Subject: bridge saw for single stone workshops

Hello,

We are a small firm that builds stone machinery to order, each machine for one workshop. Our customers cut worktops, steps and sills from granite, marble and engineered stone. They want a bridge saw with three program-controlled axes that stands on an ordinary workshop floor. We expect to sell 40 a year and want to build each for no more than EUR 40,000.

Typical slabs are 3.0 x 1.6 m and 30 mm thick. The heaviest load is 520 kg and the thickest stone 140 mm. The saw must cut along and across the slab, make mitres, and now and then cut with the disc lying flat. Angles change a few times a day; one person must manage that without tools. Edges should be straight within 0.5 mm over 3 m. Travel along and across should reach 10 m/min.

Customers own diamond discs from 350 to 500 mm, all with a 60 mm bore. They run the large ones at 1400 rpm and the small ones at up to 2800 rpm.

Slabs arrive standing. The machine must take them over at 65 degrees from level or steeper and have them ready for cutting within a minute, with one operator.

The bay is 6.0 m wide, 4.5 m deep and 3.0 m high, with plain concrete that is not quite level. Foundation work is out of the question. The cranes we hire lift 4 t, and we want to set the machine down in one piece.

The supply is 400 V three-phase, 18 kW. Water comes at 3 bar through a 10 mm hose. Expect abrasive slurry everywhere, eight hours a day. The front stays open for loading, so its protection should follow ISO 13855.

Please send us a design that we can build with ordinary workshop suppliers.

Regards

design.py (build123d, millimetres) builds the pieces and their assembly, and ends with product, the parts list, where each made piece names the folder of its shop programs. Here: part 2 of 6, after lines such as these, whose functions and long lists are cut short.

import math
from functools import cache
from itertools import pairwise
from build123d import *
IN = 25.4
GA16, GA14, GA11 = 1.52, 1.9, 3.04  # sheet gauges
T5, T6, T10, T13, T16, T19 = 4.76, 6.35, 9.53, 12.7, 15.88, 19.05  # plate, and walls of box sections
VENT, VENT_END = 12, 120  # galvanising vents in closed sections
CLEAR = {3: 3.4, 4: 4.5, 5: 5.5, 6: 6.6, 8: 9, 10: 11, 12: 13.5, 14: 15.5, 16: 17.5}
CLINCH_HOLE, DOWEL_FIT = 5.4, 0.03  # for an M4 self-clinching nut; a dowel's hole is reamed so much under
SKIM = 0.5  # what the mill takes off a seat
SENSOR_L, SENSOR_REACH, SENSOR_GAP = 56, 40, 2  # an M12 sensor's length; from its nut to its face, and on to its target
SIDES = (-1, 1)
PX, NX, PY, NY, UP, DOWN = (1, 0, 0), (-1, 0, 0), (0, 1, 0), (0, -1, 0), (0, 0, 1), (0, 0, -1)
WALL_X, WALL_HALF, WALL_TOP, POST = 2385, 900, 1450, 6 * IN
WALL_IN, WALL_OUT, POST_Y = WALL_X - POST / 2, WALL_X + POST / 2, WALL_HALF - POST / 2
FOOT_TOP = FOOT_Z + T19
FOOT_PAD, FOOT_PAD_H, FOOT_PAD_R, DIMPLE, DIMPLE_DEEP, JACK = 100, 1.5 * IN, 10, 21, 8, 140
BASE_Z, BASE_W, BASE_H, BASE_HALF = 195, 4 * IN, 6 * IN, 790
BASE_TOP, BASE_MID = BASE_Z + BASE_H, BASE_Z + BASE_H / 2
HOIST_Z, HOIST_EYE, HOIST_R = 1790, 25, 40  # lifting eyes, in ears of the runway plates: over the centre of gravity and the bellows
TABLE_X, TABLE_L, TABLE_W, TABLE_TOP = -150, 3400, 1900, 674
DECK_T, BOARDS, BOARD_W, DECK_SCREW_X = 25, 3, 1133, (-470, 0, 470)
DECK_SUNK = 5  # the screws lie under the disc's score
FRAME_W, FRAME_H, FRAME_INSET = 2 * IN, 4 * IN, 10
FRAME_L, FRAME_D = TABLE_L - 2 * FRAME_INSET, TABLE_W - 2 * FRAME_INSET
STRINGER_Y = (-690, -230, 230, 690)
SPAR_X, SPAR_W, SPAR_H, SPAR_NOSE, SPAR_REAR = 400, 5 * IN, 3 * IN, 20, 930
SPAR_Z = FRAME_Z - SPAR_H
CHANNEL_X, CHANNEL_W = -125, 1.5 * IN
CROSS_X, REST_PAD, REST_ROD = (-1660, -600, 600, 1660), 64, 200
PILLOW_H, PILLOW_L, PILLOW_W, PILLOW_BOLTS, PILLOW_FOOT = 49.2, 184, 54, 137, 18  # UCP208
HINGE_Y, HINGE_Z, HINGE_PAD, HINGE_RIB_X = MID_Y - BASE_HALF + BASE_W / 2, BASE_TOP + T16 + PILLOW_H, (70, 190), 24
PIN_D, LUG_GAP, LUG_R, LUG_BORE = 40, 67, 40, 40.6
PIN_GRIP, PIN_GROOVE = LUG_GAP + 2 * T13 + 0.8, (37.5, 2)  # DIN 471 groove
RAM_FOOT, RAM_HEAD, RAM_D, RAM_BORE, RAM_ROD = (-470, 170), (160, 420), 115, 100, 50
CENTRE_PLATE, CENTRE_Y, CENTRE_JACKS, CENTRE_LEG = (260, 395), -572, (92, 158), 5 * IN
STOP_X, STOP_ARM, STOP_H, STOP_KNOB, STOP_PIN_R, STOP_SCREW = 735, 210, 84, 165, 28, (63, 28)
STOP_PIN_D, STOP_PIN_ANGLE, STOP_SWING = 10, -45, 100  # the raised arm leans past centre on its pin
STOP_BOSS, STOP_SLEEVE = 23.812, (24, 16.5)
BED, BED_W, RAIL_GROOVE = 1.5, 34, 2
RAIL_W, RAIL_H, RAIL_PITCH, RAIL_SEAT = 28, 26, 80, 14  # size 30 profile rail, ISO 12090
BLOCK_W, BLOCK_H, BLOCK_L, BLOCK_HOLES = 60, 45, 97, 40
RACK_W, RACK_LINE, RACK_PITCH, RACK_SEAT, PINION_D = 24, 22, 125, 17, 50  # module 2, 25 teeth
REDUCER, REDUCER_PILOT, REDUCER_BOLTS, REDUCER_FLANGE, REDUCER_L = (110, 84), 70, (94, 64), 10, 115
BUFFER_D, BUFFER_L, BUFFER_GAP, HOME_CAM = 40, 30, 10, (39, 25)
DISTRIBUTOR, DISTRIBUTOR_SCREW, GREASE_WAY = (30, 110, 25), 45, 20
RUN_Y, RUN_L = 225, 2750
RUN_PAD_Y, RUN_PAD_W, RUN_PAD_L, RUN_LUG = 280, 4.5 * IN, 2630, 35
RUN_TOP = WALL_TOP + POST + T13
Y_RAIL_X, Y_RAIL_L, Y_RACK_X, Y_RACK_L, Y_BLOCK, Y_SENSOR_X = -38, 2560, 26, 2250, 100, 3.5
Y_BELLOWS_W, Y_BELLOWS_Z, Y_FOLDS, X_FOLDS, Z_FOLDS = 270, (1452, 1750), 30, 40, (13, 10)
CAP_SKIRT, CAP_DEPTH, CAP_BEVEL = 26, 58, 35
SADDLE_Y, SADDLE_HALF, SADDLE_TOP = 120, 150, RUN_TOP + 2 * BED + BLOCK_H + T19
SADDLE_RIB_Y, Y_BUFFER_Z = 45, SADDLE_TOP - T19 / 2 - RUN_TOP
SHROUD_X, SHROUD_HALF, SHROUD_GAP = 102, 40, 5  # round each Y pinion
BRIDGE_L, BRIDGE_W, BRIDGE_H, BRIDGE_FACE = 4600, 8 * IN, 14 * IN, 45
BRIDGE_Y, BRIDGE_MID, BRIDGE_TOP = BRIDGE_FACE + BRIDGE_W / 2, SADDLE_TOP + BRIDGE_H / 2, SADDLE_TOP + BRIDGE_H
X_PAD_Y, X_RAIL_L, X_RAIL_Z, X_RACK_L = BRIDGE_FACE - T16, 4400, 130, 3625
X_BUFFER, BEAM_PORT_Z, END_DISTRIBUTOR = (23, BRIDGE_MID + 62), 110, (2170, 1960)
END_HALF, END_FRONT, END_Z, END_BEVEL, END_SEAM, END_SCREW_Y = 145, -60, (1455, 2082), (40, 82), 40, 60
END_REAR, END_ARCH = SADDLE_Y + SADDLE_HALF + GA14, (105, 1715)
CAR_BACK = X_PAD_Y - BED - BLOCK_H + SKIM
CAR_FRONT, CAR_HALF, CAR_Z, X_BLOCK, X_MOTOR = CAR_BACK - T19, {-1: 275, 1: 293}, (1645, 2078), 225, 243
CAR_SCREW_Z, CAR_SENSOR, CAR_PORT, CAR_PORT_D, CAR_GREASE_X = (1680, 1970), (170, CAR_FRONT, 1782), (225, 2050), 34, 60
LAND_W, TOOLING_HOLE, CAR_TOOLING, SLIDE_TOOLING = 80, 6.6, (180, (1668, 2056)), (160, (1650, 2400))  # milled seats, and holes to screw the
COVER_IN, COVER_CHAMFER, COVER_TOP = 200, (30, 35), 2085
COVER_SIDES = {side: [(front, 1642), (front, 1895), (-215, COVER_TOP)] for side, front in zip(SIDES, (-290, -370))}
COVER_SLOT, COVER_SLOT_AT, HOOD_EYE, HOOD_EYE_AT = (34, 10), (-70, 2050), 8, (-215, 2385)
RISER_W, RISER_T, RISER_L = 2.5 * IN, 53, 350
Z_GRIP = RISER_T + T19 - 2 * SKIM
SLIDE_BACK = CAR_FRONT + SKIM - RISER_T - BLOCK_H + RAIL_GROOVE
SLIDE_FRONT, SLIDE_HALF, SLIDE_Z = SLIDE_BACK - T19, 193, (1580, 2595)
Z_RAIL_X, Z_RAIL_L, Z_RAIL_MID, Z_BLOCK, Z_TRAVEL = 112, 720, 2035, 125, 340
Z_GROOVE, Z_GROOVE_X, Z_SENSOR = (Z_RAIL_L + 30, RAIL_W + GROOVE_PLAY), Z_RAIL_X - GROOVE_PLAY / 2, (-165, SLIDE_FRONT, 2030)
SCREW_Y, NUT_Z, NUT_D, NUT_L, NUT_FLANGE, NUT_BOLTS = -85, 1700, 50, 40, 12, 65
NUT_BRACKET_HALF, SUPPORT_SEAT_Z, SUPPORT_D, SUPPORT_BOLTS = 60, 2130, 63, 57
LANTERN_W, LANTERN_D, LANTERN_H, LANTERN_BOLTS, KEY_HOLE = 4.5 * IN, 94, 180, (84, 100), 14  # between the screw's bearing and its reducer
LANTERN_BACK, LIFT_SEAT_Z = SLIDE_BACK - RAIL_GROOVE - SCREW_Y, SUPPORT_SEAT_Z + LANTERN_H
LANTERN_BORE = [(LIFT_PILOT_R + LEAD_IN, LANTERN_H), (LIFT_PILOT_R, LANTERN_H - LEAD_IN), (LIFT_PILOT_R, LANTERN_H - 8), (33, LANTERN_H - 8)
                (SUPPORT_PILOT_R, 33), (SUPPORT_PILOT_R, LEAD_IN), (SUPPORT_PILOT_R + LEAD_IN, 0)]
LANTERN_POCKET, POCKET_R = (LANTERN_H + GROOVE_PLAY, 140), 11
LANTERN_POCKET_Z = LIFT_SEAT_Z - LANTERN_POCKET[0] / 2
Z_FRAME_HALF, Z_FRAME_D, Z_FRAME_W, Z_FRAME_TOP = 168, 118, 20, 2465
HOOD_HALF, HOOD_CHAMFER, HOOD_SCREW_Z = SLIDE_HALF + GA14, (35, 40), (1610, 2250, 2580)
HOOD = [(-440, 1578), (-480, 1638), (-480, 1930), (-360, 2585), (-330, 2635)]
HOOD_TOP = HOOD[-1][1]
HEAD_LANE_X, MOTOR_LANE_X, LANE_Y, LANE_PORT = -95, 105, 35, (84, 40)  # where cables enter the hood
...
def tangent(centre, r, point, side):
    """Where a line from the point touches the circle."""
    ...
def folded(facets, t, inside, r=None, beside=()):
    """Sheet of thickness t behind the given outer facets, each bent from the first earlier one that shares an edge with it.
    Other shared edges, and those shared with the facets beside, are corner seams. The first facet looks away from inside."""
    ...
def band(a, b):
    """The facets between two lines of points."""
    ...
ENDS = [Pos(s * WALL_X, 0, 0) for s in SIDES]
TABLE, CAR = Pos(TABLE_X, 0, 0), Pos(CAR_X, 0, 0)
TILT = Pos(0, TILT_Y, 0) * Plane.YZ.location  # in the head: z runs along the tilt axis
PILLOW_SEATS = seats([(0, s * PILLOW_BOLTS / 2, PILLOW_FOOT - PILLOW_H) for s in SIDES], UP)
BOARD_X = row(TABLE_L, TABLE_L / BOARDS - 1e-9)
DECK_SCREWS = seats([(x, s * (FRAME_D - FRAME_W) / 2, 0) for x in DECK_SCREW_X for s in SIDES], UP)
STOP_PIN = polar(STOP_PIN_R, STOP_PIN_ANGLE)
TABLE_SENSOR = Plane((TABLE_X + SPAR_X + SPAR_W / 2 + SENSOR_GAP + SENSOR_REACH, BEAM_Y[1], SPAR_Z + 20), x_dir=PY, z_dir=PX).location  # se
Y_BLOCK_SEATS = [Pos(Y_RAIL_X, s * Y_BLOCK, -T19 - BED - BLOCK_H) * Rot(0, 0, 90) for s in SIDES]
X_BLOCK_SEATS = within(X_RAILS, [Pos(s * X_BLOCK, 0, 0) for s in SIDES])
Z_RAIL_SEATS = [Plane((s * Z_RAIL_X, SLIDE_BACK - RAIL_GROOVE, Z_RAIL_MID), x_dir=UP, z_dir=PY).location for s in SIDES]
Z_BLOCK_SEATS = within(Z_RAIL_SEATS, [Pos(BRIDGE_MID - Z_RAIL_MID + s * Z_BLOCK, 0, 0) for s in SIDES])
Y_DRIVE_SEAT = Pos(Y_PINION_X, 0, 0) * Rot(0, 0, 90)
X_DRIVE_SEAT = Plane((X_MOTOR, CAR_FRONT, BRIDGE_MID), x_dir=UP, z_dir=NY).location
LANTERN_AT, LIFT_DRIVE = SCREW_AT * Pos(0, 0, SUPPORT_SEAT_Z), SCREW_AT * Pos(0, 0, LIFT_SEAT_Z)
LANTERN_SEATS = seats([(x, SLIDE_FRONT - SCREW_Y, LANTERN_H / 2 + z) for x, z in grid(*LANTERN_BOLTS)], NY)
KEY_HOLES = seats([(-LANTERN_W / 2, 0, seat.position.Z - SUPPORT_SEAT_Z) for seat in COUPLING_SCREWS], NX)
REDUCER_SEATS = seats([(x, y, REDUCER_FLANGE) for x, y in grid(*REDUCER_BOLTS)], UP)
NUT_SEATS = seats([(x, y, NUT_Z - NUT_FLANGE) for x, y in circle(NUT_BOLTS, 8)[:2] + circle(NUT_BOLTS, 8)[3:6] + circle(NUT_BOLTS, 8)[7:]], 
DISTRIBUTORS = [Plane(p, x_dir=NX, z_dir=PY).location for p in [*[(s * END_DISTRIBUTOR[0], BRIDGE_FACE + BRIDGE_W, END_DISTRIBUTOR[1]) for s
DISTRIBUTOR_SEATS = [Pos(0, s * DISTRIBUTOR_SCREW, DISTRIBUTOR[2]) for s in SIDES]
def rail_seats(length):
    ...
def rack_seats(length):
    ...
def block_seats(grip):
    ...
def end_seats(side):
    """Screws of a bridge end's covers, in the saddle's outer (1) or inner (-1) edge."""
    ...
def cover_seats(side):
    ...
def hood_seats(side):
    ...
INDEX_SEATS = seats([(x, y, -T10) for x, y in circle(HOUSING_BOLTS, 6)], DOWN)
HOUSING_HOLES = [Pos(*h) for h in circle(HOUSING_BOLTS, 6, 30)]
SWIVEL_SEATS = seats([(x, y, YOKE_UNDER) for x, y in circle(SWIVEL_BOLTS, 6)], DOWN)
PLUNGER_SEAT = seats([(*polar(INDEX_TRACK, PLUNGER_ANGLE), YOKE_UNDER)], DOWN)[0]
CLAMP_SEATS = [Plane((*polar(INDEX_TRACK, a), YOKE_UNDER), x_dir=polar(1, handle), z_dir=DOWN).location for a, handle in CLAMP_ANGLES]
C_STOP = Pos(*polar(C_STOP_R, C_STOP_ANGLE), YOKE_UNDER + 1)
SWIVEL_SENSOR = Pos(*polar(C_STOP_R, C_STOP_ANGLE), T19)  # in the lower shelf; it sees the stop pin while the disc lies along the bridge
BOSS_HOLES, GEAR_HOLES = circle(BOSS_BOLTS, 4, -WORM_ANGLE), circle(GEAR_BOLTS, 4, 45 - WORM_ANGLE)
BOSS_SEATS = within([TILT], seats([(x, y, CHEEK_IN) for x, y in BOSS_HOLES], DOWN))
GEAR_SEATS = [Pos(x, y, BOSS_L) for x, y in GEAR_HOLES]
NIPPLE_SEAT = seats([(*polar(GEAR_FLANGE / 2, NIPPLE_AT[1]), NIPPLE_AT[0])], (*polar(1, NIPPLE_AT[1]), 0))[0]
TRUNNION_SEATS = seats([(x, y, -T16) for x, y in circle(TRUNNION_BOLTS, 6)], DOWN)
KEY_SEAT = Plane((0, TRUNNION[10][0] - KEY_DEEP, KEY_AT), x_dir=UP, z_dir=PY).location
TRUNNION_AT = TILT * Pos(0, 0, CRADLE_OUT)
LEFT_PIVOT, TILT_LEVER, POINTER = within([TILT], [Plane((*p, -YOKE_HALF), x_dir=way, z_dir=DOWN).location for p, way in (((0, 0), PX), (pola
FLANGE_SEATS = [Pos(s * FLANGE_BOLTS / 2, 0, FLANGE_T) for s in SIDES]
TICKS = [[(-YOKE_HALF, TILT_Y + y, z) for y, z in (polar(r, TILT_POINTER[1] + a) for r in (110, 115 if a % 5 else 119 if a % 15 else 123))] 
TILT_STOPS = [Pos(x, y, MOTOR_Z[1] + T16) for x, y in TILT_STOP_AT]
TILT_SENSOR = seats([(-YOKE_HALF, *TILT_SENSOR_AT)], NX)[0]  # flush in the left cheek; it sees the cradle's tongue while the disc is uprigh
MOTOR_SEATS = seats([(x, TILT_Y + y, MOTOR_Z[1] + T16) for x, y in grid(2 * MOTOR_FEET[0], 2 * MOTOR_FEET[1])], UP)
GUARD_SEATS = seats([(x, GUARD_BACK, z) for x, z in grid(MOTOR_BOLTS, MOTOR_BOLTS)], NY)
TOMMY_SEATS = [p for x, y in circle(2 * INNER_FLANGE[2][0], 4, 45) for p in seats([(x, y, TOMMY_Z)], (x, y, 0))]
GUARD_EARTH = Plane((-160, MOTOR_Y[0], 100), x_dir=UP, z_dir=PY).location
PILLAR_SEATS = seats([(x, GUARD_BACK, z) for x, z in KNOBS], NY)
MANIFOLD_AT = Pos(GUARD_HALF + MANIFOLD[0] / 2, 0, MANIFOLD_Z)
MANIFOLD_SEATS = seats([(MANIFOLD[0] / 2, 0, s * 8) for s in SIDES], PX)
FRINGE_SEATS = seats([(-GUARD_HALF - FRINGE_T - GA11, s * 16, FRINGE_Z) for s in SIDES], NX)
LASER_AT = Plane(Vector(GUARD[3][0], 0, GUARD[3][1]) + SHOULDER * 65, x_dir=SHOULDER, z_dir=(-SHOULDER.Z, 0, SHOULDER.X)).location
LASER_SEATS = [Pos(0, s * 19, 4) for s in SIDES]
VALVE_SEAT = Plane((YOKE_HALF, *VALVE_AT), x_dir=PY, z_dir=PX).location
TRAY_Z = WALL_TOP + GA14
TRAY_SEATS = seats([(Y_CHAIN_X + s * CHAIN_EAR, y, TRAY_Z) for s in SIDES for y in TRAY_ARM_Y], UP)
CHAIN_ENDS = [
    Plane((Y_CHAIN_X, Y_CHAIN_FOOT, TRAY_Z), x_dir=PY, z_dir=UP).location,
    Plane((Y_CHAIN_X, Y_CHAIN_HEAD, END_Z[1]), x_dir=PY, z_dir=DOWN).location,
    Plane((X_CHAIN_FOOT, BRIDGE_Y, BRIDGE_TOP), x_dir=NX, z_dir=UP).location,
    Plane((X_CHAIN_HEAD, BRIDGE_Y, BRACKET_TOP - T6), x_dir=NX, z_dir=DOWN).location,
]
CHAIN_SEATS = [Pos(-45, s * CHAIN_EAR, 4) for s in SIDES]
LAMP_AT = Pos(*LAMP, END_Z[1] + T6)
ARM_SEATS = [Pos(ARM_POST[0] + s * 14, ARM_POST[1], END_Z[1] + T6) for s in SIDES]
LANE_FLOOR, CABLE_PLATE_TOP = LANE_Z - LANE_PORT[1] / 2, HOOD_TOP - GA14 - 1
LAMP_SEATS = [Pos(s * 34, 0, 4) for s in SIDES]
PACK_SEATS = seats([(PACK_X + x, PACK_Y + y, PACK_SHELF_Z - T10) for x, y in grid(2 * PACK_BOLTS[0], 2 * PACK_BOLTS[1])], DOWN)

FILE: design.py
def make_centre_leg():
    with BuildPart() as p:
        box_section(Plane.XY, CENTRE_LEG, BASE_W, T10, BASE_Z - FOOT_TOP)
        drill(seats([(0, BASE_W / 2, 0)], PY), VENT, T10)
    return p.part


def make_foot_pad():
    with BuildPart() as p:
        rounded(FOOT_PAD, FOOT_PAD, FOOT_PAD_R, 0, FOOT_PAD_H)
        bore(DIMPLE, FOOT_PAD_H - DIMPLE_DEEP, FOOT_PAD_H)
    return p.part


def make_anchor_lug():
    """Holds the foot of the tilt cylinder."""
    leg, sole = HINGE_Y + BASE_W / 2 - RAM_FOOT[0], FOOT_TOP - RAM_FOOT[1]
    with BuildPart() as p:
        extrude(Plane.YZ * lug_outline((0, 0), LUG_R, [(leg, 15), (leg, sole), (65, sole)]), T13 / 2, both=True)
        bore(LUG_BORE, -T13, T13, [Plane.YZ.location])
    return p.part


def make_hinge_pad():
    with BuildPart() as p:
        rounded(*HINGE_PAD, 6, -PILLOW_H - T16, -PILLOW_H)
        drill(PILLOW_SEATS, 14, PILLOW_FOOT + T16)
    return p.part


def make_hinge_rib():
    with BuildPart() as p:
        prism(Plane.YZ, [(0, 0), (-42, 0), (-42, -15), (-12, -130), (0, -130)], -T10 / 2, T10 / 2)
    return p.part


def make_rest_pad():
    with BuildPart() as p:
        rounded(REST_PAD, REST_PAD, 6, 0, T19)
        bore(20, 0, T19)
    return p.part


def make_switch_post():
    """Holds the table's sensor."""
    foot = BASE_TOP - TABLE_SENSOR.position.Z
    with BuildPart() as p:
        extrude(lug_outline((0, 0), 18, [(-30, foot), (30, foot)]), T10, dir=DOWN)
        drill([Pos()], 12, T10)
    return p.part


def make_runway():
    with BuildPart() as p:
        box_section(Plane.YZ, POST, POST, T10, RUN_L)
        vents(RUN_L, POST, T10)
    return p.part


def make_runway_pad():
    """The seat of rail and rack."""
    with BuildPart() as p:
        block((-RUN_PAD_W / 2, RUN_PAD_W / 2), (-RUN_PAD_L / 2, RUN_PAD_L / 2), (-T13, 0))
        drill([Pos(Y_RAIL_X, y) for y in row(Y_RAIL_L, RAIL_PITCH)], 8, T13)
        drill([Pos(Y_RACK_X, y) for y in row(Y_RACK_L, RACK_PITCH)], 6, T13)
    return p.part


def make_runway_lug():
    """Holds a buffer against the saddle's edge."""
    top = Y_BUFFER_Z + BUFFER_D / 2
    with BuildPart() as p:
        prism(Plane.YZ, [(0, 0), (RUN_LUG, 0), (RUN_LUG, top - 10), (RUN_LUG - 10, top), (0, top)], -T19 / 2, T19 / 2)
        tap_blind(seats([(0, 0, Y_BUFFER_Z)], NY), 8, 14)
    return p.part


def make_home_cam():
    """A sensor's target at an end of its stroke."""
    with BuildPart() as p:
        Box(*HOME_CAM, T16)
    return p.part


def make_runway_plate():
    """Closes the runway and takes the bellows; the saw is lifted by the eye in its ear."""
    with BuildPart() as p:
        with BuildSketch(Plane.XZ):
            with Locations((0, (WALL_TOP - GA14 + Y_BELLOWS_Z[1]) / 2 - RUN_TOP)):
                RectangleRounded(Y_BELLOWS_W - 2 * GA14, Y_BELLOWS_Z[1] - WALL_TOP - GA14, 4)
            with Locations((0, HOIST_Z - RUN_TOP)):
                Circle(HOIST_R)
                Rectangle(2 * HOIST_R, 2 * HOIST_R, align=(Align.CENTER, Align.MAX))
                Circle(HOIST_EYE / 2, mode=Mode.SUBTRACT)
        extrude(amount=T13)
    return p.part


def make_runway_cap():
    w, low, high = Y_BELLOWS_W / 2, WALL_TOP - GA14 - RUN_TOP, Y_BELLOWS_Z[1] - RUN_TOP
    ring = lambda y, b: [(-w + b, y, low + b), (w - b, y, low + b), (w - b, y, high - b), (-w + b, y, high - b), (-w + b, y, low + b)]
    face, knee, rim = ring(-CAP_DEPTH, CAP_BEVEL), ring(-CAP_SKIRT, 0), ring(0, 0)
    with BuildPart() as p:
        add(folded([face[:4], *band(face, knee), *band(knee, rim)], GA14, (0, 0, 0)))
        block((-HOIST_R - 0.5, HOIST_R + 0.5), (-T13 - 0.5, 1), (high - 5, high + 1), Mode.SUBTRACT)  # for the plate's ear
    return p.part


def make_tray_arm():
    length = Y_CHAIN_X + TRAY_W / 2 - WALL_X
    with BuildPart() as p:
        box_section(Plane.YZ, TRAY_ARM, TRAY_ARM, T6, length)
        drill([Pos(length / 2 - TRAY_W / 2 + s * CHAIN_EAR, 0, TRAY_ARM / 2) for s in SIDES], 6, T6)
    return p.part


def make_chain_tray():
    (x0, x1), (y0, y1) = [Y_CHAIN_X + s * TRAY_W / 2 for s in SIDES], TRAY_Y
    line = lambda z: [(x0, y1, z), (x0, y0, z), (x1, y0, z), (x1, y1, z)]
    with BuildPart() as p:
        add(folded([line(WALL_TOP), *band(line(WALL_TOP), line(WALL_TOP + TRAY_H))], GA14, (Y_CHAIN_X, 0, WALL_TOP + 1)))
        drill(TRAY_SEATS, CLEAR[6], GA14)
        drill(within(CHAIN_ENDS[:1], CHAIN_SEATS), CLEAR[5], 4 + GA14)
        drill([Pos(*ROOF_PORT, TRAY_Z)], 84, GA14)
        drill([Pos(Y_CHAIN_X, TRAY_PORT_Y, TRAY_Z)], 64, GA14)  # water hose and drain
    return p.part


def make_pack_shelf():
    """Carries the hydraulic power pack."""
    line = lambda y: [(PACK_X + 70, y, PACK_SHELF_Z), (WALL_OUT, y, PACK_SHELF_Z), (WALL_OUT, y, BASE_Z + 25)]
    with BuildPart() as p:
        add(folded(band(line(PACK_Y - 48), line(PACK_Y + 48)), T10, (PACK_X, PACK_Y, 0), r=12))
        drill(PACK_SEATS, CLEAR[8], T10)
    return p.part


# ================================================================ table
def make_table_rail():
    """Its ends slope back on the outer side, -y, and bevel the table's corners."""
    with BuildPart() as p:
        box_section(Plane.YZ, FRAME_W, FRAME_H, T6, FRAME_L)
        for s in SIDES:
            prism(Plane.XY, [(s * FRAME_L / 2, FRAME_W / 2), (s * FRAME_L / 2, -FRAME_W / 2), (s * (FRAME_L / 2 - FRAME_W), -FRAME_W / 2)], -FRAME_H, FRAME_H, Mode.SUBTRACT)
        vents(FRAME_L, FRAME_H, T6)
        drill([Pos(x + u, 0, FRAME_H / 2) for x in BOARD_X for u in DECK_SCREW_X], 6, T6)
        drill(seats([(x, -FRAME_W / 2, z) for x, z in grid(2 * (STOP_X + STOP_SCREW[0]), 2 * STOP_SCREW[1])], NY), 6, T6)
        drill(seats([(s * STOP_X, -FRAME_W / 2, 0) for s in SIDES], NY), 24, FRAME_W)  # for the stops' bosses
    return p.part


def make_corner_cap():
    with BuildPart() as p:
        rounded(FRAME_W * math.sqrt(2) - 2 * T5, FRAME_H - T6, 10, 0, T5)
    return p.part


def make_stop_boss():
    """Welded through the rail, it takes the slab's weight from the stop's bolt."""
    with BuildPart() as p:
        rod(STOP_BOSS, -FRAME_W, 0)
        tap_blind([Pos()], 16, 30)
    return p.part


def make_table_end():
    with BuildPart() as p:
        box_section(Plane.YZ, FRAME_W, FRAME_H, T6, FRAME_D - 2 * FRAME_W)
        vents(FRAME_D - 2 * FRAME_W, FRAME_H, T6)
    return p.part


def make_table_stringer():
    with BuildPart() as p:
        box_section(Plane.YZ, FRAME_W, FRAME_H, T5, FRAME_L - 2 * FRAME_W)
        vents(FRAME_L - 2 * FRAME_W, FRAME_H, T5)
    return p.part


SPAR_FRONT = HINGE_Y - SPAR_NOSE - SPAR_H
SPAR_L, CHANNEL_L = SPAR_REAR - SPAR_FRONT, STRINGER_Y[1] + FRAME_W - SPAR_FRONT


def undercut_nose(plane, length):
    """Slopes a spar's front end, which dips past the hinge as the table rises."""
    prism(plane, [(-length / 2, SPAR_H / 2), (-length / 2, -SPAR_H / 2), (SPAR_H - length / 2, -SPAR_H / 2)], -SPAR_W, SPAR_W, Mode.SUBTRACT)


def make_table_spar():
    with BuildPart() as p:
        box_section(Plane.YZ, SPAR_W, SPAR_H, T6, SPAR_L)
        undercut_nose(Plane.XZ, SPAR_L)
    return p.part


def make_table_channel():
    with BuildPart() as p:
        block((-CHANNEL_L / 2, CHANNEL_L / 2), (-SPAR_H / 2, SPAR_H / 2), (0, CHANNEL_W))
        block((-CHANNEL_L / 2, CHANNEL_L / 2), (T5 - SPAR_H / 2, SPAR_H / 2 - T5), (T5, CHANNEL_W), Mode.SUBTRACT)
        undercut_nose(Plane.XY.rotated((180, 0, 0)), CHANNEL_L)
    return p.part


def make_ram_beam():
    with BuildPart() as p:
        box_section(Plane.YZ, 6 * IN, SPAR_H, T10, 2 * SPAR_X - SPAR_W)
        vents(2 * SPAR_X - SPAR_W, SPAR_H, T10)
    return p.part


def eye_lug(foot):
    extrude(Plane.YZ * lug_outline((0, 0), LUG_R, foot), T13 / 2, both=True)
    bore(LUG_BORE, -T13, T13, [Plane.YZ.location])


def make_hinge_lug():
    with BuildPart() as p:
        eye_lug([(130, SPAR_Z - HINGE_Z), (-SPAR_NOSE, SPAR_Z - HINGE_Z)])
    return p.part


def make_ram_lug():
    with BuildPart() as p:
        eye_lug([(55, SPAR_Z - RAM_HEAD[1]), (-55, SPAR_Z - RAM_HEAD[1])])
    return p.part


PIN = [(0, -6), (24, -6), (25, -5), (25, 0), (19.98, 0), (19.98, PIN_GRIP), (PIN_GROOVE[0] / 2, PIN_GRIP), (PIN_GROOVE[0] / 2, PIN_GRIP + PIN_GROOVE[1]),
       (19.98, PIN_GRIP + PIN_GROOVE[1]), (19.98, PIN_GRIP + 6), (18.5, PIN_GRIP + 7.5), (0, PIN_GRIP + 7.5)]


def make_pivot_pin():
    with BuildPart() as p:
        turned(PIN)
    return p.part


def make_deck_board():
    with BuildPart() as p:
        block((-BOARD_W / 2, BOARD_W / 2), (-TABLE_W / 2, TABLE_W / 2), (-DECK_T, 0))
        countersink(DECK_SCREWS, 6, DECK_T, DECK_SUNK)
    return p.part


def make_stop_base():
    with BuildPart() as p:
        with BuildSketch(Plane.XZ):
            with Locations((15, 0)):
                RectangleRounded(130, STOP_H + 6, 8)
            Circle(CLEAR[16] / 2, mode=Mode.SUBTRACT)
            with Locations(STOP_PIN):
                Circle((STOP_PIN_D - DOWEL_FIT) / 2, mode=Mode.SUBTRACT)
            with Locations(*[(STOP_SCREW[0], s * STOP_SCREW[1]) for s in SIDES]):
                Circle(CLEAR[6] / 2, mode=Mode.SUBTRACT)
        extrude(amount=T16 / 2, both=True)
    return p.part


def make_stop_arm():
    """Swings up above the deck to hold the slab while the table stands."""
    with BuildPart() as p:
        with BuildSketch(Plane.XZ):
            Circle(STOP_H / 2)
            with Locations((-STOP_ARM / 2, 0)):
                Rectangle(STOP_ARM, STOP_H)
            fillet(vertices().group_by(Axis.X)[0], 12)
            Circle(STOP_SLEEVE[0] / 2 + 0.2, mode=Mode.SUBTRACT)
            SlotArc(Edge.make_circle(STOP_PIN_R, start_angle=STOP_PIN_ANGLE + 1.4, end_angle=STOP_PIN_ANGLE + STOP_SWING - 1.4), STOP_PIN_D + 1.5, mode=Mode.SUBTRACT)
            with Locations((-STOP_KNOB, 0)):
                Circle(3, mode=Mode.SUBTRACT)
        extrude(amount=T16 / 2, both=True)
    return p.part


# ================================================================ bridge
def make_bridge_beam():
    with BuildPart() as p:
        box_section(Plane.YZ, BRIDGE_W, BRIDGE_H, T10, BRIDGE_L)
        own = [Pos(0, -BRIDGE_Y, -BRIDGE_MID)]
        drill(within(own, within(CHAIN_ENDS[2:3], CHAIN_SEATS)), 5, 4 + T10)
        drill(within(own, within(DISTRIBUTORS[:2], DISTRIBUTOR_SEATS)), 5, DISTRIBUTOR[2] + T10)
    return p.part


def make_cable_duct():
    with BuildPart() as p:
        box_section(Plane.YZ, DUCT_W, DUCT_H, DUCT_WALL, DUCT_X[1] - DUCT_X[0])
    return p.part


def make_rail_pad():
    with BuildPart() as p:
        block((-X_RAIL_L / 2, X_RAIL_L / 2), (-IN, IN), (-T16, 0))
        drill(rail_seats(X_RAIL_L), 8, RAIL_SEAT + T16)
    return p.part


def make_rack_pad():
    with BuildPart() as p:
        block((-X_RACK_L / 2, X_RACK_L / 2), (-0.75 * IN, 0.75 * IN), (-T16, 0))
        drill(rack_seats(X_RACK_L), 6, RACK_SEAT + T16)
    return p.part


def make_beam_plate():
    """Closes the bridge beam, with a way for the cables."""
    with BuildPart() as p:
        with BuildSketch(Plane.YZ):
            Rectangle(BRIDGE_W, BRIDGE_H)
            with Locations((0, BEAM_PORT_Z)):
                Circle(45, mode=Mode.SUBTRACT)
        extrude(amount=T10 / 2, both=True)
    return p.part


def reducer_seat(place, depth):
    drill([place], REDUCER_PILOT + 0.05, depth)
    drill(within([place], REDUCER_SEATS), 6, REDUCER_FLANGE + depth)


def make_saddle():
    """Carries a bridge end on two blocks, and its feed drive."""
    with BuildPart() as p:
        rounded(2 * (END_HALF - GA14), 2 * SADDLE_HALF, 6, -T19, 0)
        drill(within(Y_BLOCK_SEATS, block_seats(BED + T19)), CLEAR[8], T19)
        reducer_seat(Y_DRIVE_SEAT, T19)
        drill([Pos(Y_SENSOR_X, 0)], 12, T19)
        drill([Pos(Y_RAIL_X, 0)], GREASE_WAY, T19)
        tap_blind(end_seats(-1) + end_seats(1), 5, 15)
    return p.part


def make_pinion_shroud():
    """Keeps fingers that come up under the end cover out of the mesh."""
    x, y, pad = SHROUD_X, SHROUD_HALF, RUN_TOP - SADDLE_TOP
    low, rack, edge = pad - 2 * SHROUD_GAP, Y_RACK_X + RACK_W / 2 + SHROUD_GAP, RUN_PAD_W / 2 + SHROUD_GAP
    back = [(x, -y, low), (x, y, low), (x, y, -T19), (x, -y, -T19)]
    wing = lambda y: [(x, y, pad + SHROUD_GAP), (x, y, -T19), (rack, y, -T19), (rack, y, pad + SHROUD_GAP)]
    floor = [(x, -y, low), (x, y, low), (edge, y, low), (edge, -y, low)]
    with BuildPart() as p:
        add(folded([back, wing(-y), wing(y), floor], GA11, (0, 0, pad)))
    return p.part


def make_saddle_rib():
    with BuildPart() as p:
        prism(Plane.XZ, [(0, 0), (85, 0), (85, 20), (15, 220), (0, 220)], -T10 / 2, T10 / 2)
    return p.part


def make_buffer_lug():
    with BuildPart() as p:
        prism(Plane.YZ, [(-20, -22), (BRIDGE_FACE - X_BUFFER[0], -30), (BRIDGE_FACE - X_BUFFER[0], 30), (-20, 22)], -T16 / 2, T16 / 2)
        bore(8, -T16, T16, [Plane.YZ.location])
    return p.part


def end_facets():
    """Of the right bridge end: front, inner cheek, outer side; then the lid's bevel and top."""
    low, top = END_Z
    edge = lambda x, rear: [(x, END_FRONT, top - END_BEVEL[1]), (x, END_FRONT + END_BEVEL[0], top), (x, rear, top)]
    side = lambda x, rear: [(x, END_FRONT, low), *edge(x, rear), (x, rear, low)]
    outer, inner = side(END_HALF, END_REAR), side(-END_HALF, END_SEAM)
    return [[inner[0], inner[1], outer[1], outer[0]], inner, outer], band(edge(-END_HALF, END_REAR), edge(END_HALF, END_REAR))


def runway_arch(y):
    block((-END_ARCH[0], END_ARCH[0]), (y - 5, y + 5), (END_Z[0] - 1, END_ARCH[1]), Mode.SUBTRACT)


def make_right_end_cover():
    walls, lid = end_facets()
    with BuildPart() as p:
        add(folded(walls, GA14, (0, SADDLE_Y, SADDLE_TOP), beside=lid))
        runway_arch(END_FRONT)
        drill(within([Pos(0, SADDLE_Y, SADDLE_TOP)], end_seats(1)), CLEAR[5], GA14)
        block((END_HALF - 5, END_HALF + 5), (BRIDGE_Y - END_PORT / 2, BRIDGE_Y + END_PORT / 2), (END_Z[1] - CHAIN_H, END_Z[1]), Mode.SUBTRACT)  # cable way
    return p.part


def make_left_end_cover():
    with BuildPart() as p:
        add(mirror(make_right_end_cover(), Plane.YZ, mode=Mode.PRIVATE))
    return p.part


def end_lid():
    walls, lid = end_facets()
    add(folded(lid[::-1], GA14, (0, SADDLE_Y, SADDLE_TOP), beside=[walls[0], walls[2], [(-x, y, z) for x, y, z in walls[2]]]))


def make_left_end_lid():
    deep, wide = CHAIN_NOTCH
    with BuildPart() as p:
        end_lid()
        block((END_HALF - deep, END_HALF), (BRIDGE_Y - wide / 2, BRIDGE_Y + wide / 2), (END_Z[1] - GA14, END_Z[1]), Mode.SUBTRACT)  # for the chain's bend
    return p.part


def make_right_end_lid():
    with BuildPart() as p:
        end_lid()
        drill(within([ENDS[1].inverse()], ARM_SEATS), CLEAR[10], T6 + GA14)
    return p.part


def make_arm_post():
    """Carries the lamp arm, through the lid."""
    x, y = ARM_POST
    with BuildPart() as p:
        block((x - IN, x + IN), (y - IN / 2, y + IN / 2), (SADDLE_TOP, END_Z[1] - GA14))
        tap_blind(ARM_SEATS, 8, T6 + GA14 + 15)
    return p.part


def make_right_end_back():
    low, top, x = END_Z[0], END_Z[1] - GA14 - 0.5, END_HALF - GA14 - 0.5
    back = [(-END_HALF, END_REAR, low), (x, END_REAR, low), (x, END_REAR, top), (-END_HALF, END_REAR, top)]
    apron = [(-END_HALF, END_REAR, low), (-END_HALF, END_REAR, SADDLE_TOP - 1), (-END_HALF, END_SEAM + 1, SADDLE_TOP - 1), (-END_HALF, END_SEAM + 1, low)]
    with BuildPart() as p:
        add(folded([back, apron], GA14, (0, SADDLE_Y, SADDLE_TOP)))
        runway_arch(END_REAR)
        drill(within([Pos(0, SADDLE_Y, SADDLE_TOP)], end_seats(-1)), CLEAR[5], GA14)
    return p.part


def make_left_end_back():
    with BuildPart() as p:
        add(mirror(make_right_end_back(), Plane.YZ, mode=Mode.PRIVATE))
    return p.part


def make_lamp_arm():
    (x0, x1), (y0, y1), z, clear = ARM_X, ARM_Y, END_Z[1] + T6, WALL_X + END_HALF + 3
    top = [(x0, y0, z), (x1, y0, z), (x1, y1, z), (x0, y1, z)]
    with BuildPart() as p:
        add(folded([top, [(clear, y0, z), (x1, y0, z), (x1, y0, z - 42), (clear, y0, z - 42)]], T6, (x0, y1, 0), r=8))
        drill(within(CHAIN_ENDS[1:2], CHAIN_SEATS), 5, 4 + T6)
        drill(within([LAMP_AT], LAMP_SEATS), 4, 4 + T6)
        drill([LAMP_AT], 14, T6)
        drill(ARM_SEATS, CLEAR[8], T6)
    return p.part


# ================================================================ carriage and slide
def tooling_holes(x, zs, y):
    return seats([(s * x, y, z) for s in SIDES for z in zs], NY)


def make_carriage_plate():
    """Milled lands take the X blocks behind and the risers in front."""
    xs = [s * CAR_HALF[s] for s in SIDES]
    with BuildPart() as p:
        block(xs, (CAR_FRONT, CAR_BACK), CAR_Z)
        for s in SIDES:
            block(xs, (CAR_BACK - SKIM, CAR_BACK), [BRIDGE_MID + s * X_RAIL_Z + k * LAND_W / 2 for k in SIDES], Mode.SUBTRACT)
            block([s * Z_RAIL_X + k * LAND_W / 2 for k in SIDES], (CAR_FRONT, CAR_FRONT + SKIM), CAR_Z, Mode.SUBTRACT)
        drill(within(X_BLOCK_SEATS, block_seats(T19 - SKIM)), CLEAR[8], T19)
        drill(within(Z_BLOCK_SEATS, block_seats(Z_GRIP)), CLEAR[8], T19)
        reducer_seat(X_DRIVE_SEAT, T19)
        drill(seats([CAR_SENSOR], NY), 12, T19)
        drill(seats([(CAR_PORT[0], CAR_FRONT, CAR_PORT[1])], NY), CAR_PORT_D, T19)  # cable way
        drill(seats([(s * CAR_GREASE_X, CAR_FRONT, BRIDGE_MID) for s in SIDES], NY), GREASE_WAY, T19)
        drill(tooling_holes(*CAR_TOOLING, CAR_FRONT), TOOLING_HOLE, T19)
        tap_blind(cover_seats(-1) + cover_seats(1), 5, 15)
    return p.part


def make_striker():
    """Behind the carriage; it meets the bridge's buffers."""
    y, z = X_BUFFER
    with BuildPart() as p:
        block((-T19 / 2, T19 / 2), (CAR_BACK, y + 18), (z - BUFFER_D / 2, z + BUFFER_D / 2))
    return p.part


def make_z_cam():
    """The slide's sensor sees it over the whole stroke, and loses it beyond either end."""
    x, y, z = Z_SENSOR
    with BuildPart() as p:
        block((x - T13 / 2, x + T13 / 2), (y + SENSOR_REACH + SENSOR_GAP, CAR_FRONT), (z - Z_TRAVEL - 2, z + 2))
    return p.part


def make_chain_mast():
    """Holds the chain's end at one height, whatever the slide does."""
    with BuildPart() as p:
        block((MAST_X - T19 / 2, MAST_X + T19 / 2), (CAR_FRONT, CAR_FRONT + MAST_W), (CAR_Z[1], BRACKET_TOP - T6))
        tap_blind(within([CAR.inverse() * DISTRIBUTORS[2]], DISTRIBUTOR_SEATS), 5, DISTRIBUTOR[2] + 13)
    return p.part


def make_riser():
    """Stands the slide's blocks off the carriage, to make room for the screw."""
    with BuildPart() as p:
        Box(RISER_L, RISER_W, RISER_T)
        bore(CLEAR[8], -RISER_T, RISER_T, [Pos(s * Z_BLOCK + x, y) for s in SIDES for x, y in grid(BLOCK_HOLES, BLOCK_HOLES)])
    return p.part

def make_nut_bracket():
    """The nut floats in its hole, and is tightened where the screw puts it."""
    with BuildPart() as p:
        block((-NUT_BRACKET_HALF, NUT_BRACKET_HALF), (SLIDE_BACK - SCREW_Y + 4, CAR_FRONT - SCREW_Y), (NUT_Z, NUT_Z + T19 - SKIM))
        bore(NUT_D + 2, NUT_Z, NUT_Z + T19)
        drill(NUT_SEATS, 8, NUT_FLANGE + T19)
    return p.part


def make_bellows_frame():
    """An end of the slide's bellows."""
    with BuildPart() as p:
        block((-Z_FRAME_HALF, Z_FRAME_HALF), (0, Z_FRAME_D), (0, T5))
        block((Z_FRAME_W - Z_FRAME_HALF, Z_FRAME_HALF - Z_FRAME_W), (0, Z_FRAME_D - Z_FRAME_W), (0, T5), Mode.SUBTRACT)
    return p.part


def carriage_cover(hand):
    outline, x, (dx, dy) = COVER_SIDES[hand], CAR_HALF[hand] + GA14, COVER_CHAMFER
    rim = [(x, y, z) for y, z in outline]
    crease = [(x - dx, y - dy, z) for y, z in outline]
    side = [*rim, (x, END_SEAM, COVER_TOP), (x, END_SEAM, BRIDGE_TOP + 7), (x, CAR_BACK + 2, BRIDGE_TOP + 7), (x, CAR_BACK + 2, outline[0][1])]
    top = [rim[2], crease[2], (COVER_IN, *crease[2][1:]), (COVER_IN, END_SEAM, COVER_TOP), (x, END_SEAM, COVER_TOP)]
    with BuildPart() as p:
        add(folded([side, *band(rim, crease), *band(crease, [(COVER_IN, y, z) for _, y, z in crease]), top], GA14, (0, -200, BRIDGE_MID)))
        drill(within([Pos(CAR_HALF[hand] - CAR_HALF[1], 0)], cover_seats(1)), CLEAR[5], GA14)
        with BuildSketch(Plane.YZ.offset(x)):
            with Locations(COVER_SLOT_AT):
                SlotOverall(*COVER_SLOT, rotation=90)
        extrude(amount=-GA14, mode=Mode.SUBTRACT)
    return p.part


def make_right_carriage_cover():
    """Over the carriage's motor."""
    with BuildPart() as p:
        add(carriage_cover(1))
    return p.part


def make_left_carriage_cover():
    with BuildPart() as p:
        add(mirror(carriage_cover(-1), Plane.YZ, mode=Mode.PRIVATE))
    return p.part


def make_slide_plate():
    """Its rails lie against the outer flanks of milled grooves, and the screw's lantern against the upper end of a pocket, which takes the thrust."""
    with BuildPart() as p:
        block((-SLIDE_HALF, SLIDE_HALF), (SLIDE_FRONT, SLIDE_BACK), SLIDE_Z)
        with BuildSketch(Plane((0, SLIDE_BACK, 0), x_dir=UP, z_dir=PY)):
            with Locations(*[(Z_RAIL_MID, s * Z_GROOVE_X) for s in SIDES]):
                SlotOverall(*Z_GROOVE)
            with Locations((LANTERN_POCKET_Z, 0)):
                RectangleRounded(*LANTERN_POCKET, POCKET_R)
        extrude(amount=-RAIL_GROOVE, mode=Mode.SUBTRACT)
        drill(within([CAR.inverse() * LANTERN_AT], LANTERN_SEATS), CLEAR[10], T19)
        drill(within(Z_RAIL_SEATS, rail_seats(Z_RAIL_L)), 8, RAIL_SEAT + T19)
        drill(seats([Z_SENSOR], NY), 12, T19)
        drill(tooling_holes(*SLIDE_TOOLING, SLIDE_FRONT), TOOLING_HOLE, T19)
        block((HEAD_LANE_X - LANE_PORT[0] / 2, HEAD_LANE_X + LANE_PORT[0] / 2), (SLIDE_FRONT, SLIDE_BACK), (LANE_Z - LANE_PORT[1], SLIDE_Z[1]), Mode.SUBTRACT)  # cable way
        tap_blind(hood_seats(-1) + hood_seats(1), 5, 15)
    return p.part


def make_screw_lantern():
    """One bore centres the ball screw's FK25 support and its reducer, and shuts in their coupling; a key reaches the set screws from the side."""
    with BuildPart() as p:
        block((-LANTERN_W / 2, LANTERN_W / 2), (LANTERN_BACK, LANTERN_BACK + LANTERN_D), (0, LANTERN_H))
        turned([(0, LANTERN_H), *LANTERN_BORE, (0, 0)], Mode.SUBTRACT)
        tap_blind(seats([(x, y, 0) for x, y in grid(SUPPORT_BOLTS, SUPPORT_BOLTS)], DOWN), 8, 18)
        tap_blind([Pos(x, y, LANTERN_H) for x, y in grid(*REDUCER_BOLTS)], 6, 17)
        tap_blind(LANTERN_SEATS, 10, T19 - RAIL_GROOVE + 21)
        drill(KEY_HOLES, KEY_HOLE, LANTERN_W / 2)
    return p.part


def swivel_shelf():
    with BuildSketch() as outline:
        Circle(SWIVEL_SHELF_R)
        Rectangle(2 * SWIVEL_SHELF_R, SLIDE_FRONT - C_Y, align=(Align.CENTER, Align.MIN))
        Circle(HOUSING_D / 2 + 0.5, mode=Mode.SUBTRACT)
    extrude(outline.sketch, T19)


def make_lower_shelf():
    """The housing turns a little in its screws' holes, to set the disc true to the bridge."""
    with BuildPart() as p:
        swivel_shelf()
        rod(36, -T19, 0, [SWIVEL_SENSOR])
        drill([SWIVEL_SENSOR], 12, T19)
        bore(CLEAR[8], 0, T19, HOUSING_HOLES)
    return p.part


def make_upper_shelf():
    with BuildPart() as p:
        swivel_shelf()
        bore(14.5, 0, T19, HOUSING_HOLES)  # for the housing's screws and their key
    return p.part


def make_shelf_rib():
    with BuildPart() as p:
        block((-T10 / 2, T10 / 2), (0, SLIDE_FRONT - C_Y), (SWIVEL_SHELF_Z[0] + T19, SWIVEL_SHELF_Z[1]))
    return p.part


def make_slide_rib():
    """Stands on the upper shelf, over a shelf rib, and backs the slide along its rail."""
    foot, back = SWIVEL_SHELF_Z[1] + T19, SLIDE_FRONT - C_Y
    with BuildPart() as p:
        prism(Plane.YZ, [(0, foot), (back, foot), (back, SLIDE_RIB_TOP), (back - SLIDE_RIB_TIP, SLIDE_RIB_TOP), (0, SLIDE_RIB_KNEE)], -T10 / 2, T10 / 2)
    return p.part


def make_chain_bracket():
    """On the mast."""
    x, y = MAST_X + T19 / 2, BRIDGE_Y + CHAIN_EAR + 15
    with BuildPart() as p:
        prism(Plane.XY, [(x, CAR_FRONT), (x, y), (BRACKET_X, y), (BRACKET_X, CAR_FRONT + MAST_W), (x - 2 * T19, CAR_FRONT)], BRACKET_TOP - T6, BRACKET_TOP)
        drill(within([CAR.inverse() * CHAIN_ENDS[3]], CHAIN_SEATS), 5, 4 + T6)
    return p.part


def hood_facets():
    """The front from chin to roof; then the right side, and its chamfers."""
    x, (dx, dy) = HOOD_HALF, HOOD_CHAMFER
    crease, rim = [(x - dx, y, z) for y, z in HOOD], [(x, y + dy, z) for y, z in HOOD]
    other = lambda line: [(-x, y, z) for x, y, z in line]
    roof = [crease[-1], rim[-1], (x, SLIDE_BACK, HOOD_TOP)]
    side = [*rim, roof[-1], (x, SLIDE_BACK, HOOD[0][1])]
    return [*band(other(crease), crease), roof + other(roof)[::-1]], [side, *band(rim, crease)]


def make_hood_front():
    front, side = hood_facets()
    with BuildPart() as p:
        add(folded(front, GA14, (0, C_Y, BRIDGE_TOP), beside=side + [[(-x, y, z) for x, y, z in facet] for facet in side]))
    return p.part


def make_right_hood_side():
    front, side = hood_facets()
    with BuildPart() as p:
        add(folded(side, GA14, (0, C_Y, BRIDGE_TOP), beside=front))
        drill(hood_seats(1), CLEAR[5], GA14)
        drill(seats([(HOOD_HALF, *HOOD_EYE_AT)], PX), HOOD_EYE, GA14)
    return p.part


def make_left_hood_side():
    with BuildPart() as p:
        add(mirror(make_right_hood_side(), Plane.YZ, mode=Mode.PRIVATE))
    return p.part


def make_motor_cover():
    x, rear = Z_FRAME_HALF + 4, SLIDE_BACK + Z_FRAME_D + 7
    line = lambda z: [(-x, SLIDE_BACK, z), (-x, rear, z), (x, rear, z), (x, SLIDE_BACK, z)]
    left, _, right = band(line(Z_FRAME_TOP - 5), line(HOOD_TOP))
    with BuildPart() as p:
        add(folded([line(HOOD_TOP), left, right], GA14, (0, SCREW_Y, LANE_Z)))
    return p.part


def make_cable_plate():
    """The motor cover's back, which stays on the slide with the cables in its notches when the hood is lifted off."""
    ys = (SLIDE_BACK + Z_FRAME_D, SLIDE_BACK + Z_FRAME_D + GA11)
    with BuildPart() as p:
        block((-Z_FRAME_HALF, Z_FRAME_HALF), ys, (Z_FRAME_TOP, CABLE_PLATE_TOP))
        for x in (HEAD_LANE_X, MOTOR_LANE_X):
            block((x - LANE_PORT[0] / 2, x + LANE_PORT[0] / 2), ys, (LANE_FLOOR, HOOD_TOP), Mode.SUBTRACT)
    return p.part


# ================================================================ head
def make_swivel_housing():
    """Seats two 32013 taper roller bearings and a seal."""
    with BuildPart() as p:
        turned(HOUSING)
        drill(INDEX_SEATS, 8, T10 + HOUSING[7][1])
        bore(8, 0, HOUSING[7][1], HOUSING_HOLES)
    return p.part


def make_index_plate():
    """Three holes for the plunger; the cut in the rim ends the swivel after half a turn."""
    with BuildPart() as p:
        with BuildSketch():
            Circle(INDEX_R)
            SlotArc(Edge.make_circle(C_STOP_R, start_angle=C_STOP_ANGLE - 180, end_angle=C_STOP_ANGLE), STOP_D + 2, mode=Mode.SUBTRACT)
            Polygon(*[polar(r, C_STOP_ANGLE) for r in (C_STOP_R, 2 * INDEX_R)], polar(2 * INDEX_R, C_STOP_ANGLE - 90), *[polar(r, C_STOP_ANGLE - 180) for r in (2 * INDEX_R, C_STOP_R)], align=None, mode=Mode.SUBTRACT)
            Circle(INDEX_CUT_R)
            Circle(INDEX_PILOT / 2, mode=Mode.SUBTRACT)
        extrude(amount=-T10)
        countersink(INDEX_SEATS, 8, T10)
        drill([Pos(*polar(INDEX_TRACK, PLUNGER_ANGLE - a)) for a in (0, 90, 180)], INDEX_PIN, T10)
    return p.part


def make_swivel_shaft():
    """Hollow for cable and water, with an M65 x 2 thread for a KM13 nut."""
    with BuildPart() as p:
        turned(SWIVEL_SHAFT)
        bore(8, 0, SWIVEL_SHAFT[5][1], [Pos(*h) for h in circle(SWIVEL_BOLTS, 6)])
    return p.part


def make_yoke_plate():
    with BuildPart() as p:
        block((-YOKE_HALF, YOKE_HALF), (YOKE_FRONT, CHEEK_FRONT), (YOKE_UNDER, YOKE_TOP))
        fillet(edges().filter_by(Axis.Z).group_by(Axis.Y)[0], YOKE_R)
        block((-CHEEK_IN, CHEEK_IN), (CHEEK_FRONT, YOKE_REAR - YOKE_CORNER), (YOKE_UNDER, YOKE_TOP))
        bore(YOKE_PILOT, YOKE_UNDER, YOKE_TOP)
        drill(SWIVEL_SEATS, CLEAR[8], T19)
        drill([PLUNGER_SEAT], 20, T19)
        drill(CLAMP_SEATS, 16, T19)
        bore(STOP_D - DOWEL_FIT, -1, T19, [C_STOP])
    return p.part


def make_yoke_skirt():
    line = lambda z: [(YOKE_HALF, CHEEK_FRONT, z), (YOKE_HALF, YOKE_FRONT, z), (-YOKE_HALF, YOKE_FRONT, z), (-YOKE_HALF, CHEEK_FRONT, z)]
    right, front, left = band(line(YOKE_UNDER - SKIRT_H), line(YOKE_UNDER))
    with BuildPart() as p:
        add(folded([front, right, left], T6, (0, 0, YOKE_UNDER), r=YOKE_R - T6))
    return p.part


def cheek(x, *heel):
    corners = [*heel, (YOKE_REAR, YOKE_TOP), (CHEEK_FRONT, YOKE_TOP), (CHEEK_FRONT, CHEEK_KNEE)]
    extrude(Plane.YZ.offset(x) * lug_outline((TILT_Y, 0), CHEEK_R, corners), T19, dir=PX)


def make_yoke_cheek():
    with BuildPart() as p:
        cheek(CHEEK_IN)
        fillet(edges().filter_by(Axis.X).group_by(Axis.Z)[-1].sort_by(Axis.Y)[-1], YOKE_CORNER)
        bore(BOSS_PILOT + 0.5, CHEEK_IN, YOKE_HALF, [TILT])
        countersink(BOSS_SEATS, 8, T19)
        drill([VALVE_SEAT], 10, T19)
    return p.part


def make_left_cheek():
    """With the slot for the tilt's clamp and pointer, and its scale."""
    with BuildPart() as p:
        cheek(-YOKE_HALF, (TILT_Y + LEFT_HEEL[0], LEFT_HEEL[1]))
        fillet(edges().filter_by(Axis.X).group_by(Axis.Z)[-1].sort_by(Axis.Y)[-1], YOKE_CORNER)
        with BuildSketch(Plane(TILT).offset(-YOKE_HALF)):
            Circle(LEFT_PIN_D / 2 + 4)
            SlotArc(Edge.make_circle(TILT_CLAMP[0], start_angle=TILT_POINTER[1] - 2, end_angle=TILT_CLAMP[1] + 91), CLEAR[16])
        extrude(amount=T19, mode=Mode.SUBTRACT)
        drill(within([LEFT_PIVOT], FLANGE_SEATS), 14, FLANGE_T + T19)
        drill([TILT_SENSOR], 12, T19)
        with BuildSketch(Plane.YZ.offset(-YOKE_HALF)):
            for a, b in ([Vector(end[1:]) for end in tick] for tick in TICKS):
                with Locations((a + b) / 2):
                    Rectangle((b - a).length, 0.5, rotation=math.degrees(math.atan2(b.Y - a.Y, b.X - a.X)))
        extrude(amount=0.3, mode=Mode.SUBTRACT)
    return p.part


def make_yoke_web():
    """Ties the cheeks together behind the guard, and takes both tilt stops; the motor's lead passes its arch."""
    leg = lambda s, foot: [(s * CHEEK_IN, YOKE_UNDER), (s * CHEEK_IN, foot), (s * WEB_ARCH[0][0], foot), *[(s * x, z) for x, z in WEB_ARCH]]
    with BuildPart() as p:
        prism(Plane.XZ, leg(-1, TILT_STOP_Z) + leg(1, WEB_FOOT)[::-1], -WEB_Y - T19, -WEB_Y)
    return p.part


def make_tilt_boss():
    """Its spigot and studs fit the gearbox's flange. Grease goes in behind the bush and drives the slurry out of it."""
    with BuildPart() as p:
        turned(BOSS)
        tap_blind(seats([(x, y, T19) for x, y in BOSS_HOLES], DOWN), 8, 19)
        tap_blind(GEAR_SEATS, 10, 23)
        drill([NIPPLE_SEAT], 6, 8)
        drill([NIPPLE_SEAT], 5, GEAR_FLANGE / 2 - BOSS[-1][0] + 1)
    return p.part


def make_tilt_bush():
    with BuildPart() as p:
        turned(BUSH)
    return p.part


def make_trunnion():
    """Its end fits the 25 bore and 8 key of a size 063 worm gearbox, whose hub is clamped on its shoulder."""
    with BuildPart() as p:
        turned(TRUNNION)
        tap_blind(TRUNNION_SEATS, 8, T16 + 17, T16)
        with BuildSketch(Plane(KEY_SEAT)):
            SlotOverall(KEY_L, KEY_W)
        extrude(amount=KEY_H, mode=Mode.SUBTRACT)
        tap_blind([Pos(0, 0, TRUNNION[-1][1])], 10, 24)
    return p.part


def cradle_side(x):
    top = [(s * CRADLE_HALF, MOTOR_Z[1]) for s in (1, -1)]
    with BuildSketch(Plane(TILT).offset(x)) as outline:
        Circle(CRADLE_R)
        Polygon(tangent((0, 0), CRADLE_R, top[0], 1), *top, tangent((0, 0), CRADLE_R, top[1], -1), (0, 0), align=None)
    extrude(outline.sketch, T16)


def make_cradle_side():
    with BuildPart() as p:
        cradle_side(CRADLE_IN)
        drill([TRUNNION_AT], TRUNNION_PILOT, T16)
        drill(within([TRUNNION_AT], TRUNNION_SEATS), CLEAR[8], T16)
    return p.part


def make_left_cradle_side():
    with BuildPart() as p:
        cradle_side(-CRADLE_OUT)
        for place, d in ((LEFT_PIVOT, LEFT_PIN_D - DOWEL_FIT), (TILT_LEVER, 16), (POINTER, POINTER_D - DOWEL_FIT)):
            drill([place], d, YOKE_HALF - CRADLE_IN)
    return p.part


def make_cradle_top():
    """Its tongue holds the stop for the upright disc."""
    zs, front = (MOTOR_Z[1], MOTOR_Z[1] + T16), TILT_Y - CRADLE_HALF
    with BuildPart() as p:
        block((-CRADLE_OUT, CRADLE_OUT), (front, TILT_Y + CRADLE_HALF), zs)
        block((-CRADLE_OUT, CRADLE_TONGUE[0]), (CRADLE_TONGUE[1], front), zs)
        drill(MOTOR_SEATS, CLEAR[10], T16)
        drill(TILT_STOPS, 10, T16)
    return p.part


def keyway(w, to, z0, z1, mode=Mode.SUBTRACT):
    block((-w / 2, w / 2), (0, to), (z0, z1), mode)


def make_inner_flange():
    """Its spigot takes the disc's 60 bore."""
    with BuildPart() as p:
        turned(INNER_FLANGE)
        block((0, 20.8), (-5, 5), (INNER_FLANGE[0][1], INNER_FLANGE[-1][1]), Mode.SUBTRACT)  # DIN 6885 keyway
        drill(TOMMY_SEATS, TOMMY_D, TOMMY_DEEP)  # a bar holds the arbor here while the disc is changed
    return p.part


def make_outer_flange():
    with BuildPart() as p:
        turned(OUTER_FLANGE)
    return p.part


def make_guard_back():
    with BuildPart() as p:
        prism(Plane.XZ, GUARD, -GUARD_BACK - T6, -GUARD_BACK)
        drill(seats([(0, GUARD_BACK, 0)], NY), 52, T6)
        drill(GUARD_SEATS, CLEAR[8], T6)
        drill([*PILLAR_SEATS, GUARD_EARTH], 6, T6)
    return p.part


def make_guard_rim():
    facets = band(*[[(x, y, z) for x, z in GUARD] for y in (GUARD_FRONT, GUARD_BACK)])
    with BuildPart() as p:
        add(folded([facets[k] for k in (2, 1, 3, 0, 4)], T5, (0, 0, 0), r=6))
        drill(within([MANIFOLD_AT], MANIFOLD_SEATS), 4, MANIFOLD[0] + T5)
        drill(FRINGE_SEATS, 4, GA11 + FRINGE_T + T5)
        drill(within([LASER_AT], LASER_SEATS), 4, 4 + T5)
    return p.part


def make_guard_cover():
    with BuildPart() as p:
        with BuildSketch(Plane.XZ.offset(-GUARD_FRONT)):
            Polygon(*GUARD, align=None)
            Circle(20, mode=Mode.SUBTRACT)
            SlotArc(Edge.make_circle(115, start_angle=62, end_angle=118), 12, mode=Mode.SUBTRACT)
            with Locations(*KNOBS):
                Circle(CLEAR[6] / 2, mode=Mode.SUBTRACT)
        extrude(amount=GA14)
    return p.part


def make_arbor_cap():
    """A ridge on the cover, over the arbor's end."""
    y = GUARD_FRONT - GA14 - 1.55
    wing = lambda s: [(0, y - 34, -70), (0, y - 12, 40), (s * 17, y, 40), (s * (17 * 34 / 12), y, -70)]
    with BuildPart() as p:
        add(folded([wing(-1), wing(1)], GA14, (0, 0, 0)))
    return p.part
